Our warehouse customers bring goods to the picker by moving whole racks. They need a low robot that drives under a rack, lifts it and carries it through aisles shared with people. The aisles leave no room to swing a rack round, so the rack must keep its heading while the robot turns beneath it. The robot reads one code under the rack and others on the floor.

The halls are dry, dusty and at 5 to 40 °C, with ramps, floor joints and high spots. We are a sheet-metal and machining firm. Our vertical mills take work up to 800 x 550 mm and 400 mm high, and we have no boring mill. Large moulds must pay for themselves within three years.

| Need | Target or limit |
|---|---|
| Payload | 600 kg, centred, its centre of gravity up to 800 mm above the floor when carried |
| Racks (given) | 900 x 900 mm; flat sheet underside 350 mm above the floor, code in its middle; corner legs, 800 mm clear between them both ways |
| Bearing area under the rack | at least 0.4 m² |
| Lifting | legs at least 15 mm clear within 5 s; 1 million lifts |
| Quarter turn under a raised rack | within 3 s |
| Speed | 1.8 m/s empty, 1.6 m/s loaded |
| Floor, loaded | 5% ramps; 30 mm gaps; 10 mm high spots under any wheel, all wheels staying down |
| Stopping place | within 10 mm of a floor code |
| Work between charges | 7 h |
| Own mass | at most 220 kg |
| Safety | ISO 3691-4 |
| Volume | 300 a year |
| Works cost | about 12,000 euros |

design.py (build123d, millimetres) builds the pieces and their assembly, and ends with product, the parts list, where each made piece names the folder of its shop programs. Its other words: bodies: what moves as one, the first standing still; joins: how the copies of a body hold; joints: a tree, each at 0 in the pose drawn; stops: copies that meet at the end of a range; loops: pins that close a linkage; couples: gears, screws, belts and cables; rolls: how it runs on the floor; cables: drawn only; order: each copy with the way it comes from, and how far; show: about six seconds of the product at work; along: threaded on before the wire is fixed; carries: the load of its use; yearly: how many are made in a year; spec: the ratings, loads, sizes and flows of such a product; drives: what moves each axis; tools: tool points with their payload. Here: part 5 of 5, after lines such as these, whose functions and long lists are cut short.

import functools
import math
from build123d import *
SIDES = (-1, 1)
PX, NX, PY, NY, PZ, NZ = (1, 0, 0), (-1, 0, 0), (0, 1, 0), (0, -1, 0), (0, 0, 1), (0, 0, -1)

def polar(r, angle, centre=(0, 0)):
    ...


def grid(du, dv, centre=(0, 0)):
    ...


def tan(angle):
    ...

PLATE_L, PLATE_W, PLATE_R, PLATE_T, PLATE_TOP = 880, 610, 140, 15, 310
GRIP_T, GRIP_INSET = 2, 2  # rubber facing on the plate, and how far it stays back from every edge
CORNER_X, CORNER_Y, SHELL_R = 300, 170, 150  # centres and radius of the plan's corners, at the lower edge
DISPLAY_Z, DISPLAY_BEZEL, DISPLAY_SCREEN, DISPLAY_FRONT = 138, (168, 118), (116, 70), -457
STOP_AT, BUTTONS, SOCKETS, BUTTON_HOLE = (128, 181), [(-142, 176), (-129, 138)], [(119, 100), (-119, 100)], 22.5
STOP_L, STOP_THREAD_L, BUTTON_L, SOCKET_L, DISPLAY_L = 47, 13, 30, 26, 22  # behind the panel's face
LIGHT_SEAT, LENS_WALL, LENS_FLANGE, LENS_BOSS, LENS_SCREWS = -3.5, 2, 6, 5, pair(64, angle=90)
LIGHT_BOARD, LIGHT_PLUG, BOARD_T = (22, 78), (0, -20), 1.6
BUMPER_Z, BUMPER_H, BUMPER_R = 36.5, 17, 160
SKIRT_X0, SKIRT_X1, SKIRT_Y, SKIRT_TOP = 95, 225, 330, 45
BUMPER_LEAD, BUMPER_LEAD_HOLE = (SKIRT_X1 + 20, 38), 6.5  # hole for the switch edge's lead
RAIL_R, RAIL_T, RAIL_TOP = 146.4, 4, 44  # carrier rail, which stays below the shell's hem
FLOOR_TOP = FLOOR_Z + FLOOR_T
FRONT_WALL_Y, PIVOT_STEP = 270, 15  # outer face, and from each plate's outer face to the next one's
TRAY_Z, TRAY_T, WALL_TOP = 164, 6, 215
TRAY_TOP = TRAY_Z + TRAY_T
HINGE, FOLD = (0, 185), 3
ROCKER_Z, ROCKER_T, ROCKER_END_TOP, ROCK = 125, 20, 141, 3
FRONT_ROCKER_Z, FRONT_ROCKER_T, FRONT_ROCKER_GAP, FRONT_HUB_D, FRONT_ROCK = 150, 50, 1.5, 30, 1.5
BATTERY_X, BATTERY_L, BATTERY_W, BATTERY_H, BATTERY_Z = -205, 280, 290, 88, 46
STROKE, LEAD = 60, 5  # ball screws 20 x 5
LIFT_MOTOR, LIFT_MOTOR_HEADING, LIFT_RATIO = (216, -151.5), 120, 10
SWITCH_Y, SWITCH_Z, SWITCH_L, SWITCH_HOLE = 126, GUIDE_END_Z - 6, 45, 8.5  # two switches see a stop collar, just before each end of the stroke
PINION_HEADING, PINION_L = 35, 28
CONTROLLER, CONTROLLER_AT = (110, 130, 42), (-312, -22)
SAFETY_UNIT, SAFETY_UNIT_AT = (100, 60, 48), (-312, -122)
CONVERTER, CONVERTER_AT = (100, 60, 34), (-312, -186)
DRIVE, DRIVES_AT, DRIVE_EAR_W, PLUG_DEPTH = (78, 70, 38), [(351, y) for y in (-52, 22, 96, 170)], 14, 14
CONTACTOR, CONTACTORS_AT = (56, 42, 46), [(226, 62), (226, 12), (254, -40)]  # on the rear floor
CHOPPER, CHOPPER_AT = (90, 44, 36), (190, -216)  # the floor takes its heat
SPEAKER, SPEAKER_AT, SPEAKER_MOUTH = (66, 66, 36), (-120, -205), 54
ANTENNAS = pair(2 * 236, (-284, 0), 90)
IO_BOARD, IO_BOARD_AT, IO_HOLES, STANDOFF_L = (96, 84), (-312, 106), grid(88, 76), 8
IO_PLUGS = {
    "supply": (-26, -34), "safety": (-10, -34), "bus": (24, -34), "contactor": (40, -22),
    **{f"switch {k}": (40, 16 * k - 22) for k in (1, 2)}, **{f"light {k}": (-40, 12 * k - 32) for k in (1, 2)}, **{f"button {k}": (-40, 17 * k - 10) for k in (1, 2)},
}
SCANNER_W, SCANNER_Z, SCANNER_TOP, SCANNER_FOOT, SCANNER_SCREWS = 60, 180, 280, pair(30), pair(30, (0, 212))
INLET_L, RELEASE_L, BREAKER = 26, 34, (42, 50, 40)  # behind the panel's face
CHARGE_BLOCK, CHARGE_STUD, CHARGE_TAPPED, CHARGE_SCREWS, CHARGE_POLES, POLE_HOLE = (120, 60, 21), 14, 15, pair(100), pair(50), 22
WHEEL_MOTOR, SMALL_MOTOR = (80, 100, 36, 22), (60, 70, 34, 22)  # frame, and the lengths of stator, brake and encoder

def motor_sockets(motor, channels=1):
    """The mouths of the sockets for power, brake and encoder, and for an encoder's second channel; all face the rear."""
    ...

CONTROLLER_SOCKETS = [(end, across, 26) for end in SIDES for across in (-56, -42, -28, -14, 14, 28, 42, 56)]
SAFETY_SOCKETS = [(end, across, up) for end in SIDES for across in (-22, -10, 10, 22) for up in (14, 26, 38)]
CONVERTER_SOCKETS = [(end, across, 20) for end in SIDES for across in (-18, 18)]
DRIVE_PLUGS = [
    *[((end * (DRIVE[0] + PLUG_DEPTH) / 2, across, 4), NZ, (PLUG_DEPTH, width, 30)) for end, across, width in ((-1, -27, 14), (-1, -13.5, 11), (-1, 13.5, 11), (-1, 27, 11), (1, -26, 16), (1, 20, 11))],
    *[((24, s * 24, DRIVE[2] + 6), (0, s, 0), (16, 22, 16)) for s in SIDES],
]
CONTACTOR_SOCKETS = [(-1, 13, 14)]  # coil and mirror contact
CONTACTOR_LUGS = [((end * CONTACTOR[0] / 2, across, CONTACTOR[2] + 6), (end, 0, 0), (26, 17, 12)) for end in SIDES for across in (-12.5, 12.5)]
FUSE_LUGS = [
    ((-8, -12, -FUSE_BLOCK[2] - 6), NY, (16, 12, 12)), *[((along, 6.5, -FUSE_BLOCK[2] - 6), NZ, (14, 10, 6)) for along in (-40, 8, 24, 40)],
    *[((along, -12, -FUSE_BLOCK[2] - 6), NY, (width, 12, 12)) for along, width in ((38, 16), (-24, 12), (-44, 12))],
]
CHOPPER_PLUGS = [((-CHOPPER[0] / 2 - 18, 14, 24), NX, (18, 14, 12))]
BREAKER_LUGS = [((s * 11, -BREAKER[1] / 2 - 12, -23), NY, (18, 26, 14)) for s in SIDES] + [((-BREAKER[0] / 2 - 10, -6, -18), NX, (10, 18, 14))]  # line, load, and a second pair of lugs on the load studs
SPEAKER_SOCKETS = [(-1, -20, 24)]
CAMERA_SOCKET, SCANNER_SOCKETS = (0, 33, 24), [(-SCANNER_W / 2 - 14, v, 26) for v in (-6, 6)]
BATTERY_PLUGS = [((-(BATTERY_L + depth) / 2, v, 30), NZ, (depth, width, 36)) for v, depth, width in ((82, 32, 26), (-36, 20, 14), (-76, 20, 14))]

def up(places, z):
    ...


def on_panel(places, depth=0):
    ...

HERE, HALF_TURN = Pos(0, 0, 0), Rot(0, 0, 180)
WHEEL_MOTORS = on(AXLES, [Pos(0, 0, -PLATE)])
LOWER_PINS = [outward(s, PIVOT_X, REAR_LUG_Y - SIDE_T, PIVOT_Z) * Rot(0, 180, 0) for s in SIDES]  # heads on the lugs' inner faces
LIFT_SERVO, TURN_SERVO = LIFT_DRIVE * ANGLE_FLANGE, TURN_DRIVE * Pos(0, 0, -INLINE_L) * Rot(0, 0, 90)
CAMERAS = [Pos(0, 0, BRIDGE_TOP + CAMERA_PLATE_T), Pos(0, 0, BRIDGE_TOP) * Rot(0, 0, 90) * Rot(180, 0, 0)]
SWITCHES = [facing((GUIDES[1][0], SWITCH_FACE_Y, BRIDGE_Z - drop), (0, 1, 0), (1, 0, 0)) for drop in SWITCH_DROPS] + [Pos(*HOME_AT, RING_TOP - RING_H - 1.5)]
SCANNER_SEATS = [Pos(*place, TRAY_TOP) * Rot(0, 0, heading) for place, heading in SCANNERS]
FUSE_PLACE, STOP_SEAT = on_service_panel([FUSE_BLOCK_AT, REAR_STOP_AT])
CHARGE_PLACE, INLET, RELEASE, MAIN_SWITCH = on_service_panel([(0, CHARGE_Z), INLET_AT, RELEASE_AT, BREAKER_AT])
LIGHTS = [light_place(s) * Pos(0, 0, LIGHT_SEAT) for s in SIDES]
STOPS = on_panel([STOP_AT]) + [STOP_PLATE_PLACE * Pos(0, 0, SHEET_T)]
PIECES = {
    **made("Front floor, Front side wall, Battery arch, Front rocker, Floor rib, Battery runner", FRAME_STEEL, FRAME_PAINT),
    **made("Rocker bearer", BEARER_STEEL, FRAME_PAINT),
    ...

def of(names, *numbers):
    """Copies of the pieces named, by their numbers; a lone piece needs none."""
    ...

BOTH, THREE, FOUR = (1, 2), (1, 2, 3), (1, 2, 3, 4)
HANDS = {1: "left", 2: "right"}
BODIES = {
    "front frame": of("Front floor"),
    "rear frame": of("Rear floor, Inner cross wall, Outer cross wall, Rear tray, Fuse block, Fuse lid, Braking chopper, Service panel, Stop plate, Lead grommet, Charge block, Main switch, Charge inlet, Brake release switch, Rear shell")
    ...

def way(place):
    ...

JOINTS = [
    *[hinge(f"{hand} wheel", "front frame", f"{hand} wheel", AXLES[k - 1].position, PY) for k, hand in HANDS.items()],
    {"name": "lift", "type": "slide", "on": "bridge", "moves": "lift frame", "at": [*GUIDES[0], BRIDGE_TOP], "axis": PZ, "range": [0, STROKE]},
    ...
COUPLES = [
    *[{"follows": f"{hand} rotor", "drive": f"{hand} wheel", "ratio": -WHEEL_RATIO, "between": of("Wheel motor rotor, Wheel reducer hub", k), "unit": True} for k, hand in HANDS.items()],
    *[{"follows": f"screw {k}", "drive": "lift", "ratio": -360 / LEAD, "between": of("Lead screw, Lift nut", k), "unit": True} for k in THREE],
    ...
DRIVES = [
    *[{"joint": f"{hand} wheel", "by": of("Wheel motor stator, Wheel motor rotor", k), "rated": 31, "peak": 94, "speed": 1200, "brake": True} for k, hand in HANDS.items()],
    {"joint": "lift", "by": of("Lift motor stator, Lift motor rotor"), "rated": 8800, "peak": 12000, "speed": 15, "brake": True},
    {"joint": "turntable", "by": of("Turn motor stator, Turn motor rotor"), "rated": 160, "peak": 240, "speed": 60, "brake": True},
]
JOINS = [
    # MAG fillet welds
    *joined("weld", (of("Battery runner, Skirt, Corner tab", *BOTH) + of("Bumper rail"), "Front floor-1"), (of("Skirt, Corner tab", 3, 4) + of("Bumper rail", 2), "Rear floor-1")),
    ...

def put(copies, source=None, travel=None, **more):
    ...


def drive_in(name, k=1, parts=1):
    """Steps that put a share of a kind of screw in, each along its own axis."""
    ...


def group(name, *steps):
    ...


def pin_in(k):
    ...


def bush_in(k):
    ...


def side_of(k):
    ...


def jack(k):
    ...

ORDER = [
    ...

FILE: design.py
    group(
        "lift", put(of("Lift bridge")),
        put(of("Front rib, Rear rib"), PZ, 50), put(of("Side rib", *BOTH), PZ, 50),
        put(of("Lug dowel", *range(1, 9)), NZ, 12), put(of("Bridge lug, Link lug", *BOTH), NZ, 30), *drive_in("Lug screw"), bush_in(3), bush_in(4), *pin_in(7), *pin_in(8),
        put(of("Linear bush", *BOTH), NZ, 60), *drive_in("Linear bush screw"),
        put(of("Switch bracket"), NZ, 30), *drive_in("Switch bracket screw"), put(of("Position switch", *BOTH), NY, 25), put(of("Switch nut", 1, 2), NY, 30), put(of("Switch nut", 4, 5), PY, 16),
        *[step for k in THREE for step in jack(k)],
        put(of("Lift reducer case, Lift reducer shaft, Lift motor stator, Lift motor rotor, Lift brake, Lift encoder"), NZ, 130), *drive_in("Lift motor screw"),
        put(of("Key", 4), (*polar(1, LIFT_MOTOR_HEADING), 0), 6), put(of("Motor pulley"), PZ, 35), put(of("Shaft washer"), PZ, 5), *drive_in("Shaft screw", 1, 2),
        put(of("Lift belt"), in_place="wound"),  # it is endless and goes slack over the flanges
        put(of("Tensioner hub, Tensioner roller"), PZ, 50), *drive_in("Tensioner screw"),
        group("cameras", put(of("Camera plate")), put(of("Code camera", 1), PZ, 10), put(of("Code camera", 2), NZ, 10), *drive_in("Camera screw")), put(["@cameras"], PZ, 60), *drive_in("Camera plate screw"),
        group(
            "lift frame", put(of("Lift frame")), put(of("Guide post", *BOTH), NZ, 15), put(of("Guide washer", *BOTH), PZ, 15), *drive_in("Guide screw"), put(of("Stop buffer", 1, 2), NZ, 130),
            put(of("Position switch", 3), NZ, 30), put(of("Switch nut", 3), NZ, 25), put(of("Switch nut", 6), PZ, 10), put(of("Camera window"), PZ, 12), put(of("Camera shroud"), PZ, 10),
            group("guarded plate", put(of("Motor plate")), put(of("Pinion guard"), PZ, 10)), put(["@guarded plate"], PZ, 10), put(of("Motor plate washer", *FOUR), PZ, 5), *drive_in("Motor plate screw"),
            put(of("Turn reducer case, Turn reducer shaft, Turn motor stator, Turn motor rotor, Turn brake, Turn encoder"), NZ, 70), *drive_in("Turn motor screw"),
            put(of("Key", 5), (*polar(1, PINION_HEADING), 0), 10), put(of("Pinion"), PZ, 35), put(of("Shaft washer", 2), PZ, 5), *drive_in("Shaft screw", 2, 2),
        ),
        put(["@lift frame"], PZ, 260), *drive_in("Nut screw"), put(of("Grease nipple", *THREE), PZ, 10), put(of("Dust cap", *THREE), PZ, 60),
        put(of("Stop buffer", 3, 4), NZ, 10), put(of("Stop collar", *BOTH), NZ, 10), *drive_in("Collar screw"),
        put(of("Slewing bearing inner ring, Slewing bearing gear ring"), PZ, 60), *drive_in("Ring screw"),
        *[step for k in BOTH for step in (group(f"link {k}", put(of("Swing link", k)), bush_in(4 + k), bush_in(6 + k)), put([f"@link {k}"], side_of(k), PIVOT_STEP))],
    ),
    put(["@lift"], PZ, 200), *pin_in(3), *pin_in(4), *pin_in(5), *pin_in(6), put(of("Side post", 3, 4), PZ, 260), *drive_in("Post screw", 4, 4),
    # The tread is moulded onto the core before the wheel comes to the line
    *[step for k in BOTH for step in (group(f"wheel {k}", put(of("Wheel core", k)), put(of("Tyre", k), in_place="poured")), put([f"@wheel {k}"], side_of(k), 60), *drive_in("Wheel screw", k, 2), put(of("Wheel cap", k), side_of(k), 10), *drive_in("Cap screw", k, 2))],
    group(
        "service panel", put(of("Charge block") + of("Charge contact", *BOTH)), put(of("Service panel"), NX, 20), *drive_in("Charge block screw"),
        put(of("Charge inlet, Brake release switch"), PX, 40), put(of("Main switch"), NX, 30), put(of("Panel nut", 5, 6), NX, 35), put(of("Panel nut", 7), PX, 25),
        put(of("Fuse block"), PX, 30), *drive_in("Fuse block screw"),
    ),
    put(["@service panel"], path=[[0, 0, 2], [1, 0, 0], [0, 0, 10], [90, 0, 0]]), *drive_in("Service panel screw"),
    *[step for k in BOTH for step in (
        group(f"tray {k}", put(of("Front tray" if k == 1 else "Rear tray")), put(of("Scanner bracket", k), PZ, 10), *drive_in("Bracket screw", k, 2), put(of("Laser scanner", k), PZ, 60), *drive_in("Scanner screw", k, 2)),
        put([f"@tray {k}"], PZ, 140), *drive_in("Tray screw", k, 2),
    )],
    put(of("Servo drive", *FOUR) + of("Navigation controller, Safety controller, Converter"), PZ, 140), *drive_in("Drive screw"), *[step for k in THREE for step in drive_in("Front unit screw", k, 4)],
    put(of("Antenna", *BOTH) + of("Standoff", *FOUR) + of("Lead clip", *THREE), PZ, 120), put(of("IO board"), PZ, 120), *drive_in("Board screw"),
    put(of("Stop standoff", *FOUR), PX, 10), put(of("Bumper", 1), NX, 240), put(of("Bumper", 2), PX, 240),
    group(
        "front shell", put(of("Fascia")),
        *[step for k in BOTH for step in (group(f"light {k}", put(of("Light lens", k)), put(of("Light board", k), way(LIGHTS[k - 1] * Rot(180, 0, 0)), 10), *drive_in("Light screw", k, 2)), put([f"@light {k}"], way(LIGHTS[k - 1] * Rot(180, 0, 0)), 15))],
        put(of("Control panel"), PX, 120), *drive_in("Panel screw"), put(of("Display"), NX, 45), *drive_in("Display screw"),
        put(of("Emergency stop body, Emergency stop head"), NX, 45), put(of("Push button, Service socket", *BOTH), NX, 45), put(of("Panel nut", *FOUR) + of("Emergency stop nut"), PX, 35), put(of("Emergency stop contacts"), PX, 10),
        put(of("Front shell"), PX, 140),
    ),
    put(["@front shell"], PZ, 270),
    put(of("Rear shell"), path=[[9, 0, 0], [0, 0, 270]]), put(of("Deck washer", *range(1, 9)), PZ, 10), *drive_in("Deck screw"), *drive_in("Hem screw"),
    group("rear stop", put(of("Stop plate")), put(of("Emergency stop body, Emergency stop head", 2), PX, 40), put(of("Emergency stop nut", 2), NX, 35), put(of("Emergency stop contacts", 2), NX, 10)),
    put(["@rear stop"], PX, 70), *drive_in("Stop plate screw"),
    group("faced plate", put(of("Load plate")), put(of("Load facing"), PZ, 10)), put(["@faced plate"], PZ, 30), *drive_in("Plate screw"),
    put(of("Fuse", *range(1, 7)), PX, 50), put(of("Fuse lid"), PX, 40),
]

FRONT, REAR, BRIDGE, LIFTED = "front frame", "rear frame", "bridge", "lift frame"


def port(body, place, at, heading):
    """The mouth of a socket, and the way that a cable leaves it."""
    mouth = (place * Pos(*at)).position
    return body, mouth, (place * Pos(*at) * Pos(*heading)).position - mouth


def unit_ports(body, place, box, sockets):
    return [port(body, place, (end * (box[0] / 2 + 4), across, height), (end, 0, 0)) for end, across, height in sockets]


def motor_ports(body, place, motor, channels=1):
    return [port(body, place, mouth, NZ) for mouth in motor_sockets(motor, channels)]


def plug_ports(body, place, plugs):
    return [port(body, place, mouth, heading) for mouth, heading, _ in plugs]


PACK = plug_ports(FRONT, Pos(BATTERY_X, 0, BATTERY_Z), BATTERY_PLUGS)
BRAIN = unit_ports(FRONT, Pos(*CONTROLLER_AT, TRAY_TOP), CONTROLLER, CONTROLLER_SOCKETS)
SAFETY = unit_ports(FRONT, Pos(*SAFETY_UNIT_AT, TRAY_TOP), SAFETY_UNIT, SAFETY_SOCKETS)
SUPPLY = unit_ports(FRONT, Pos(*CONVERTER_AT, TRAY_TOP), CONVERTER, CONVERTER_SOCKETS)
VOICE = unit_ports(FRONT, Pos(*SPEAKER_AT, FLOOR_TOP), SPEAKER, SPEAKER_SOCKETS)[0]
AMPLIFIER = [plug_ports(REAR, place, DRIVE_PLUGS) for place in up(DRIVES_AT, TRAY_TOP)]
STUD = [plug_ports(REAR, place, CONTACTOR_LUGS) for place in up(CONTACTORS_AT, FLOOR_TOP)]
COIL = [unit_ports(REAR, place, CONTACTOR, CONTACTOR_SOCKETS)[0] for place in up(CONTACTORS_AT, FLOOR_TOP)]
FUSED, ISOLATOR = plug_ports(REAR, FUSE_PLACE, FUSE_LUGS), plug_ports(REAR, MAIN_SWITCH, BREAKER_LUGS)
DUMP = plug_ports(REAR, Pos(*CHOPPER_AT, FLOOR_TOP), CHOPPER_PLUGS)[0]
MANUAL = [port(REAR, INLET, (0, v, -INLET_L), NZ) for v in (-4, 6)]
FREE_WHEEL = [port(REAR, RELEASE, (u, v, -RELEASE_L), NZ) for u, v in grid(10, 10)]
MOTOR = [motor_ports(FRONT, WHEEL_MOTORS[0], WHEEL_MOTOR, 2), motor_ports(BRIDGE, LIFT_SERVO, SMALL_MOTOR), motor_ports(FRONT, WHEEL_MOTORS[1], WHEEL_MOTOR, 2), motor_ports(LIFTED, TURN_SERVO, SMALL_MOTOR, 2)]
IO = {name: port(FRONT, Pos(*IO_BOARD_AT, TRAY_TOP + STANDOFF_L), (u, v, BOARD_T), PZ) for name, (u, v) in IO_PLUGS.items()}
POLE = [port(REAR, CHARGE_PLACE, (u, v - 4, 3 - CHARGE_STUD), NY) for u, v in CHARGE_POLES]  # ring lugs, leading down
SCAN = [[port(body, seat * Pos(0, 0, SCANNER_Z - TRAY_TOP), mouth, NX) for mouth in SCANNER_SOCKETS] for body, seat in zip((FRONT, REAR), SCANNER_SEATS)]
STOP = [port(body, place, (0, 0, -STOP_L), NZ) for body, place in zip((FRONT, REAR), STOPS)]
EDGE = [port(body, place, (BUMPER_LEAD[0], -CORNER_Y - RAIL_R, BUMPER_LEAD[1]), PY) for body, place in ((FRONT, HALF_TURN), (REAR, HERE))]
EYE = [port(BRIDGE, place, CAMERA_SOCKET, PY) for place in CAMERAS]
SENSOR = [port(body, place, (0, 0, -SWITCH_L), NZ) for body, place in zip((BRIDGE, BRIDGE, LIFTED), SWITCHES)]
AERIAL = [port(FRONT, place, (0, 0, -TRAY_T), NZ) for place in up(ANTENNAS, TRAY_TOP)]
BUTTON = [port(FRONT, place, (0, 0, -BUTTON_L), NZ) for place in on_panel(BUTTONS)]
ON_OFF, RESET = (port(FRONT, place, (0, -7, -BUTTON_L), NZ) for place in on_panel(BUTTONS))
SERVICE = [port(FRONT, place, (0, 0, -SOCKET_L), NZ) for place in on_panel(SOCKETS)]
LAMP = [port(FRONT, place, (*LIGHT_PLUG, -LENS_BOSS - BOARD_T), NZ) for place in LIGHTS]
SCREEN = port(FRONT, on_panel([(0, DISPLAY_Z)])[0], (30, 30, -DISPLAY_L), NZ)
POWER, BRANCH, PHASES = (7, "red rubber"), (5, "red rubber"), (8, "orange rubber")  # twin flat 2 x 10, twin flat 2 x 4, 4 x 2.5 mm2
FEEDBACK, LOGIC, LINK = (5, "green rubber"), (5, "grey rubber"), (6, "grey rubber")  # screened pairs; 2 x 1 mm2; 3 x 0.75 mm2 with two screened pairs
NETWORK, SIGNAL, GUARD, COAX = (5, "blue rubber"), (4, "black rubber"), (4, "yellow rubber"), (3, "black rubber")  # sheathed cables, all but the last with two to eight cores


def cable(kind, start, end, *route):
    """From socket to socket round corners of over three diameters' radius; a body's name hands it on to that body."""
    (d, finish), body, corners, bodies = kind, start[0], [], []
    for item in route:
        if isinstance(item, str):
            body = item
        else:
            corners.append(Vector(item))
            bodies.append(body)
    for k, (_, mouth, heading) in ((-1, end), (0, start)) if corners else ():
        corners[k] = mouth + heading * (corners[k] - mouth).dot(heading)
    line, through = [start[1], *corners, end[1]], [start]
    for body, before, corner, after in zip(bodies, line, corners, line[2:]):
        come, go = (corner - before).normalized(), (after - corner).normalized()
        reach = 3.2 * d * tan(come.get_angle(go) / 2)
        through += [(body, spot, heading) for spot, heading in ((corner - come * reach, come), (corner + go * reach, go))]
    through.append((end[0], end[1], -end[2]))
    through = [b for a, b in zip([None, *through], through) if a is None or b is through[-1] or min((b[1] - a[1]).length, (b[1] - end[1]).length) > 2]
    return {"d": d, "finish": finish, "through": [[body, [round(v, 2) for v in spot], [round(v, 3) for v in heading]] for body, spot, heading in through]}

# Rails
#   48 V battery: its only power lead, twin 10 mm2, ends at the main switch (80 A, both poles). With that off, every rail below is dead.
#   48 V drives, 60 A, 150 A peak: main switch, contactors 1 and 2 in series and the fuse block's first bar, on twin 10 mm2;
#     from there a branch of twin 4 mm2 to each drive, fused 30 A (wheels) or 15 A. The chopper, behind contactor 2, burns what the battery won't take back.
#   48 V charge, 30 A: the two contacts, contactor 3 (open until the robot has docked), a 40 A fuse on the second bar, the main switch.
#     The charge inlet lies on the battery's side of contactor 3, so a hand charger wakes and fills a flat pack.
#   24 V logic, 8 A: main switch, a 7.5 A fuse on the second bar and the converter, which gives 132 of its 192 W on three branches:
#     controller 50 W with what it feeds; safety controller 72 W (itself and two coils 12, drive logic 12, four brakes 48); IO board 10 W.
#   3.3 V, 0.1 A: made on the IO board.
# The upper push button switches the battery's output on and off, through its BMS.
# Drives 1 to 4: left wheel, lift, right wheel, turntable. Each has a phase cable (wheels 18 A, 54 A peak; others 10 A, 20 A peak),
#   a brake cable from its 24 V brake output (0.5 A) and an encoder cable. The turntable's home switch goes to drive 4.
#   A link cable runs from the safety controller through all four, with 24 V for their logic, the switched 24 V for their brakes,
#   the stop request, the torque enable and CAN, which comes from the controller to drive 1.
# Safety controller: both stop buttons, both bumper edges and both scanners' field outputs come in on two channels,
#   and a second track of each wheel encoder gives it the speed. Both lift switches come in on two channels each, and the second
#   channel of the turning motor's absolute encoder gives it the plate's angle. It chooses the scanners' set of fields by these, and the field in it by speed:
#     lift down and plate square (0 or 180 degrees, within 2): the body's width, which passes between a rack's legs, to 2.0 m/s;
#     lift up and plate square: the rack's outline, with its four legs cut out of the field, to 1.8 m/s;
#     plate at any other angle, lift between its ends, or inputs that disagree: the circle that plate or rack sweeps, to 0.3 m/s.
#   Each field is still to be set, as long as the longest stop measured at its speed on dust and down a 5% ramp.
#   Field trip: it asks the drives to brake (stop category 1: 1.5 m/s2, at which a tall rack leaves the castors down), watches the ramp
#     and takes the torque enable away at rest; the spring brakes only hold, and the robot goes on by itself 2 s after the field is clear.
#   Stop button, bumper, or a ramp not kept: the same stop, after which (at once, if the ramp is not kept) it also drops contactors 1 and 2 and cuts
#     the brakes' 24 V. Only a contact of the lower push button, wired straight to it, rearms it, if both contactors' mirror contacts have closed.
# The brake release switch opens the stop circuit and puts 24 V (with a flat battery: from the charge inlet) on the release inputs of drives 1 and 3.
# Controller: scanners, code cameras and display (Ethernet and 24 V in one cable), service sockets, antennas, loudspeaker, battery data.
# IO board: lift down and lift up from two signal contacts of the safety controller, push buttons with their lamps, both lights, the coil of contactor 3, halt to and ready from the safety controller.
#   Each kind of lead has a keyed plug of its own series or pin count there; only the two lights, the two buttons and the two lift signals share one, with like pins.
# There is no fan. The five cables of the lifted motor and switch hang in U loops, whose rising legs are longer than the stroke.
# The leads of the front shell hang in loops, so that it lifts clear before they are unplugged; the rear stop button's has a loop to draw its plate out by.
# The rear bumper's lead crosses the hinge inside the frames, in a slack Z between two clips on each floor.
# Grommets line the ways through the frames, and clips hold what lies on floor and tray; small plugs and the ties of the looms are not drawn
CABLES = [
    # 48 V to the drives
    cable(POWER, PACK[0], ISOLATOR[0], (-361, 82, 40), (-58, 82, 40), (-26, 96, 58), REAR, (326, 96, 58), (397, 94, 51)),
    cable(POWER, ISOLATOR[1], STUD[0][3], (398, 116, 66), (398, 98, 48), (374, 74, 48), (356, 74, 66), (306, 74, 66), (286, 74, 86)),
    cable(POWER, STUD[0][1], STUD[1][0], (176, 74, 86), (174, 0, 86)),
    cable(POWER, STUD[1][2], FUSED[0], (280, 0, 86), (304, 2, 60), (402, 2, 60)),
    cable(BRANCH, STUD[1][3], DUMP, (270, 24, 86), (270, -12, 122), (126, -156, 122), (126, -182, 96), (108, -182, 78), (108, -202, 58)),
    cable(BRANCH, FUSED[1], AMPLIFIER[0][4], (384, -30, 154), (378, -56, 134), (397, -78, 134)),
    cable(BRANCH, FUSED[2], AMPLIFIER[2][4], (384, 18, 154), (378, 46, 134), (397, 70, 134)),
    cable(BRANCH, FUSED[3], AMPLIFIER[1][4], (365, 34, 154), (365, -4, 155), (397, -4, 155)),
    cable(BRANCH, FUSED[4], AMPLIFIER[3][4], (382, 50, 154), (382, 116, 154), (397, 144, 154)),
    cable(POWER, ISOLATOR[2], FUSED[5], (402, 48, 108)),
    # 48 V from the charger
    cable(BRANCH, POLE[1], STUD[2][2], (410, -26, 60), (304, -26, 60), (304, -52, 86)),
    cable(BRANCH, POLE[0], STUD[2][3], (410, 26, 68), (300, 26, 68), (300, -10, 68), (300, -28, 86)),
    cable(BRANCH, STUD[2][0], MANUAL[0], (208, -52, 86), (208, -52, 54), (244, -88, 54), (366, -88, 54), (366, -88, 96)),
    cable(BRANCH, FUSED[6], STUD[2][1], (402, -14, 52), (208, -14, 52), (208, -28, 86)),
    # Motors, brakes and encoders
    cable(PHASES, MOTOR[0][0], AMPLIFIER[0][0], (0, -80, 54), (80, -80, 134), REAR, (306, -80, 134)),
    cable(PHASES, MOTOR[1][0], AMPLIFIER[1][0], (162, 16, 86), REAR, (162, 46, 116), (266, 46, 116), (266, -6, 116), (306, -6, 156)),
    cable(PHASES, MOTOR[2][0], AMPLIFIER[2][0], (0, 114, 54), REAR, (158, 114, 54), (158, 70, 98), (306, 70, 98)),
    cable(PHASES, MOTOR[3][0], AMPLIFIER[3][0], (227, 159, 56), REAR, (305, 143, 56)),
    cable(SIGNAL, MOTOR[0][1], AMPLIFIER[0][1], (-28, -96, 128), REAR, (276, -96, 128), (306, -66, 128)),
    cable(SIGNAL, MOTOR[1][1], AMPLIFIER[1][1], (100, 8, 66), REAR, (100, 8, 122), (268, 8, 122), (306, 8, 160)),
    cable(SIGNAL, MOTOR[2][1], AMPLIFIER[2][1], (28, 82, 128), REAR, (88, 82, 128), (100, 82, 140), (306, 82, 140)),
    cable(SIGNAL, MOTOR[3][1], AMPLIFIER[3][1], (191, 108, 48), (292, 108, 48), REAR, (292, 108, 158), (292, 136, 158), (305, 156, 158)),
    cable(FEEDBACK, MOTOR[0][2], AMPLIFIER[0][2], (36, -102, 100), (36, -72, 130), REAR, (272, -72, 130), (306, -38, 130)),
    cable(FEEDBACK, MOTOR[1][2], AMPLIFIER[1][2], (122, 14, 114), REAR, (144, 36, 114), (158, 36, 128), (306, 36, 128)),
    cable(FEEDBACK, MOTOR[2][2], AMPLIFIER[2][2], (-36, 90, 100), REAR, (286, 90, 100), (306, 110, 100)),
    cable(FEEDBACK, MOTOR[3][2], AMPLIFIER[3][2], (180, 161, 42), (254, 184, 42), REAR, (254, 184, 138), (305, 184, 138)),
    cable(SIGNAL, SENSOR[2], AMPLIFIER[3][3], (160, 112, 44), (160, 197, 44), REAR, (160, 197, 136), (305, 197, 136)),
    # 24 V
    cable(LOGIC, FUSED[7], SUPPLY[0], (402, -34, 112), (390, -66, 64), (296, -66, 64), (266, -96, 42), (130, -96, 42), (104, -64, 56), FRONT, (44, -64, 56), (20, -56, 40), (-364, -56, 40), (-392, -84, 68), (-392, -92, 100), (-392, -182, 190), (-390, -204, 190)),
    cable(LOGIC, SUPPLY[1], BRAIN[0], (-384, -168, 190), (-389, -78, 196)),
    cable(LOGIC, SUPPLY[3], SAFETY[13], (-250, -168, 190), (-232, -168, 172), (-208, -168, 172), (-208, -144, 196)),
    cable(LOGIC, SUPPLY[2], IO["supply"], (-242, -204, 190), (-242, -176, 218), (-258, -160, 218), (-258, -28, 218), (-338, 52, 218), (-338, 72, 198)),
    # Stop circuit
    cable(GUARD, STOP[0], SAFETY[11], (-380, 128, 182), (-380, 108, 182), (-400, 88, 182), (-400, 88, 96), (-400, 114, 70), (-384, 114, 54), (-384, 64, 54), (-394, 54, 54), (-394, -100, 208)),
    cable(GUARD, SAFETY[20], STOP[1], (-244, -112, 208), (-244, -128, 224), (-244, -206, 224), (-208, -242, 224), (-196, -242, 212), (-18, -242, 212), (-8, -242, 222), REAR, (288, -242, 222), (288, -208, 188), (288, -174, 188), (350, -174, 188), (350, -146, 188), (300, -146, 191), (300, -118, 191)),
    cable(GUARD, RESET, SAFETY[9], (-397, -129, 131), (-392, -124, 66), (-392, -80, 66), (-392, -80, 164), (-392, -100, 184)),
    cable(GUARD, EDGE[0], SAFETY[10], (-245, 284, 38), (-264, 284, 58), (-264, 284, 174), (-264, 152, 174), (-372, 152, 174), (-372, 4, 174), (-384, -8, 174), (-384, -78, 174), (-384, -100, 196)),
    cable(GUARD, EDGE[1], SAFETY[12], (245, -298, 38), (240, -276, 56), (240, -192, 56), (226, -170, 38), (100, -170, 38), (100, -112, 58), FRONT, (46, -112, 58), (46, -134, 40), (24, -154, 38), (-114, -154, 38), (-236, -156, 156), (-236, -144, 184)),
    cable(GUARD, SCAN[0][0], SAFETY[8], (-304, 186, 206), (-304, 54, 206), (-304, 36, 224), (-380, -40, 224), (-380, -96, 224), (-380, -112, 208)),
    cable(GUARD, SAFETY[17], SCAN[1][0], (-252, -132, 208), (-236, -132, 224), (-236, -204, 224), (-176, -264, 224), REAR, (294, -264, 224), (294, -198, 224), (312, -198, 206)),
    cable(FEEDBACK, MOTOR[0][3], SAFETY[15], (-36, -94, 100), (-36, -94, 138), (-36, -152, 138), (-124, -152, 138), (-136, -152, 126), (-198, -152, 126), (-236, -152, 164), (-236, -132, 184)),
    cable(FEEDBACK, MOTOR[2][3], SAFETY[21], (36, 100, 100), (36, 84, 116), (-44, 4, 116), (-44, -152, 116), (-202, -152, 116), (-234, -152, 148), (-234, -116, 184), (-250, -100, 184)),
    cable(FEEDBACK, MOTOR[3][3], SAFETY[22], (213, 115, 42), (138, 136, 42), REAR, (138, 136, 136), (138, -56, 136), FRONT, (-50, -56, 136), (-50, -90, 106), (-50, -152, 106), (-180, -152, 106), (-224, -152, 150), (-224, -100, 196)),
    cable(GUARD, SENSOR[0], SAFETY[2], (100, 60, 72), FRONT, (70, 40, 100), (70, -66, 100), (-44, -66, 100), (-44, -160, 100), (-176, -160, 100), (-232, -170, 156), (-232, -170, 209), (-384, -170, 209), (-384, -144, 208)),
    cable(GUARD, SENSOR[1], SAFETY[5], (100, 60, 132), FRONT, (76, 40, 106), (76, -72, 94), (-50, -72, 94), (-50, -166, 94), (-176, -166, 94), (-232, -182, 150), (-232, -182, 209), (-392, -182, 209), (-392, -132, 208)),
    cable(GUARD, SAFETY[18], COIL[0], (-252, -112, 184), (-228, -136, 184), (-228, -160, 160), (-158, -160, 90), (-44, -160, 90), (-44, -108, 94), REAR, (136, 76, 94), (182, 76, 48)),
    cable(GUARD, SAFETY[19], COIL[1], (-250, -112, 196), (-234, -128, 196), (-234, -164, 160), (-114, -164, 40), (-14, -164, 40), (56, -94, 40), (56, -78, 56), REAR, (160, 26, 56), (172, 26, 56), (180, 26, 48)),
    cable(SIGNAL, IO["safety"], SAFETY[23], (-322, 72, 224), (-244, -6, 224), (-244, -84, 224), (-244, -100, 208)),
    # Brake release
    cable(GUARD, SAFETY[16], FREE_WHEEL[0], (-238, -132, 196), (-220, -132, 214), (-220, -234, 214), REAR, (56, -234, 214), (108, -234, 162), (108, -234, 132), (108, -206, 104), (262, -206, 104), (308, -160, 104), (348, -160, 104), (358, -160, 114), (370, -148, 114), (370, -130, 96)),
    cable(SIGNAL, MANUAL[1], FREE_WHEEL[3], (374, -88, 106), (372, -119, 105)),
    cable(SIGNAL, FREE_WHEEL[1], AMPLIFIER[0][5], (372, -130, 106), (372, -76, 160), (372, -58, 160), (398, -32, 160)),
    cable(SIGNAL, FREE_WHEEL[2], AMPLIFIER[2][5], (364, -120, 96), (364, -72, 144), (364, 82, 144), (398, 116, 144)),
    # From drive to drive
    cable(LINK, SAFETY[14], AMPLIFIER[3][7], (-238, -144, 208), (-238, 200, 208), (-204, 234, 208), (-190, 234, 222), REAR, (308, 234, 222), (346, 234, 184), (376, 234, 214)),
    *[cable(LINK, before[7], after[6]) for before, after in zip(AMPLIFIER, AMPLIFIER[1:])],
    cable(SIGNAL, BRAIN[10], AMPLIFIER[0][6], (-228, -50, 196), (-228, -132, 196), (-228, -176, 152), (-204, -176, 128), (-52, -176, 128), (-52, -88, 128), REAR, (274, -88, 128), (296, -88, 150), (296, -98, 160), (296, -98, 214), (376, -98, 214)),
    # Controller
    cable(NETWORK, SCREEN, BRAIN[6], (-396, -30, 168), (-396, -30, 56), (-396, 20, 56), (-414, 20, 74), (-414, 20, 196)),
    cable(NETWORK, SERVICE[0], BRAIN[5], (-382, 120, 100), (-382, 86, 66), (-404, 86, 44), (-404, 62, 44), (-404, 6, 100), (-404, 6, 196)),
    cable(NETWORK, SERVICE[1], BRAIN[1], (-372, -120, 100), (-372, -86, 100), (-404, -86, 100), (-412, -106, 88), (-412, -106, 54), (-404, -64, 54), (-404, -64, 196)),
    cable(SIGNAL, PACK[1], BRAIN[2], (-356, -36, 52), (-376, -36, 52), (-410, -36, 86), (-410, -36, 182), (-410, -50, 196)),
    cable(COAX, AERIAL[0], BRAIN[7], (-284, 236, 146), (-246, 198, 146), (-234, 186, 158), (-234, 186, 216), (-250, 46, 216), (-388, 46, 216), (-388, 34, 196)),
    cable(NETWORK, SCAN[0][1], BRAIN[14], (-310, 174, 206), (-310, 156, 224), (-230, 76, 224), (-230, 48, 224), (-230, 20, 196)),
    cable(SIGNAL, BRAIN[15], IO["bus"], (-240, 34, 196), (-240, 72, 196), (-254, 72, 210), (-288, 72, 210)),
    cable(NETWORK, EYE[0], BRAIN[13], (0, 124, 188), (-26, 150, 188), FRONT, (-86, 150, 128), (-200, 150, 128), (-236, 150, 164), (-236, 38, 164), (-236, 6, 196)),
    cable(NETWORK, EYE[1], BRAIN[12], (50, 0, 136), (50, 32, 136), FRONT, (-48, 130, 136), (-48, 152, 114), (-196, 152, 114), (-236, 152, 154), (-236, 34, 154), (-236, -8, 196)),
    cable(NETWORK, BRAIN[11], SCAN[1][1], (-206, -36, 196), (-206, -262, 196), (-60, -262, 196), (-46, -248, 196), (-22, -248, 220), REAR, (264, -248, 220), (278, -248, 206), (296, -230, 206), (296, -190, 206), (320, -190, 206)),
    cable(COAX, AERIAL[1], BRAIN[8], (-284, -236, 146), (-246, -198, 146), (-246, -184, 160), (-246, -122, 160), (-238, -114, 160), (-238, -78, 196)),
    cable(SIGNAL, VOICE, BRAIN[9], (-174, -226, 58), (-220, -226, 104), (-220, -150, 180), (-220, -64, 180), (-236, -64, 196)),
    # Switches and lamps
    cable(SIGNAL, BUTTON[1], IO["button 2"], (-398, -130, 138), (-398, -110, 138), (-398, -34, 62), (-412, -20, 62), (-412, 70, 62), (-412, 70, 204), (-352, 130, 204)),
    cable(SIGNAL, BUTTON[0], IO["button 1"], (-396, -142, 176), (-396, -114, 148), (-412, -114, 132), (-412, -36, 54), (-412, 78, 54), (-412, 78, 180), (-388, 78, 204), (-352, 114, 204)),
    cable(SIGNAL, ON_OFF, PACK[2], (-405, -142, 169), (-392, -128, 146), (-392, -6, 146), (-392, 30, 118), (-374, 30, 100), (-374, 30, 48), (-355, -76, 48)),
    cable(SIGNAL, LAMP[0], IO["light 1"], (-425, -187, 126), (-420, -100, 62), (-420, 46, 62), (-392, 46, 90), (-392, 46, 204), (-352, 86, 204)),
    cable(SIGNAL, LAMP[1], IO["light 2"], (-425, 187, 126), (-420, 126, 54), (-420, 104, 54), (-398, 82, 54), (-398, 82, 174), (-368, 82, 204), (-352, 98, 204)),
    cable(SIGNAL, IO["contactor"], COIL[2], (-272, 84, 208), (-272, 150, 208), (-238, 150, 174), (-238, 150, 144), (-186, 150, 92), (-44, 150, 92), (-44, 80, 92), (80, 80, 92), (80, 36, 48), REAR, (144, -27, 48)),
    cable(SIGNAL, SAFETY[7], IO["switch 1"], (-400, -112, 196), (-400, -88, 218), (-400, 100, 218), (-272, 100, 218)),
    cable(SIGNAL, SAFETY[6], IO["switch 2"], (-406, -112, 184), (-406, -80, 218), (-406, 116, 218), (-272, 116, 218)),
]

product = {
    "name": "Warehouse lifting mobile robot",
    "yearly": 300,
    "pieces": PIECES,
    "bodies": BODIES,
    "joins": JOINS,
    "joints": JOINTS,
    "loops": [{"between": [f"{hand} link", "bridge"], "at": list(LOWER_PINS[k - 1].position), "axis": PY} for k, hand in HANDS.items()],
    "couples": COUPLES,
    "drives": DRIVES,
    "stops": [
        {"joint": "lift", "at": 0, "between": ["Stop buffer-1", "Linear bush-1"]},
        {"joint": "lift", "at": STROKE, "between": ["Stop buffer-3", "Linear bush-1"]},
        *[{"joint": "fold", "at": s * FOLD, "between": ["Fold buffer-1", "Front side wall-1"]} for s in SIDES],
        *[{"joint": "rock", "at": s * ROCK, "between": of("Castor pad", k + 2) + of("Rear side wall", k)} for k, s in zip(BOTH, SIDES)],
        *[{"joint": "front rock", "at": s * FRONT_ROCK, "between": of("Castor pad, Front side wall", k)} for k, s in zip(BOTH, SIDES)],
    ],
    "rolls": {"along": NX, "wheels": [[f"{hand} wheel", f"Tyre-{k}"] for k, hand in HANDS.items()] + [[f"castor {k} wheel", f"Castor wheel-{k}"] for k in FOUR]},
    "tools": [{"on": "Load plate-1", "at": [0, 0, PLATE_TOP + GRIP_T], "payload_kg": 600}],
    "carries": [{"on": ["Load plate-1"], "newtons": 5900}],
    "cables": CABLES,
    "order": ORDER,
    "show": [
        {"move": {"roll": 500}, "seconds": 1.5},
        {"move": {"lift": STROKE}, "light": True, "seconds": 1.5},
        {"move": {"turntable": 180}, "seconds": 2},
        {"move": {"roll": 0}, "seconds": 1.5},
        {"move": {"lift": 0}, "seconds": 1},
    ],
    # size: over bumpers and skirts, without the stop buttons' heads; watts: the mean draw over a shift
    "spec": {"size": [2 * (CORNER_X + BUMPER_R), 2 * SKIRT_Y, PLATE_TOP + GRIP_T], "grams": 215000, "volts": 48, "watts": 200, "run_hours": 7},
}
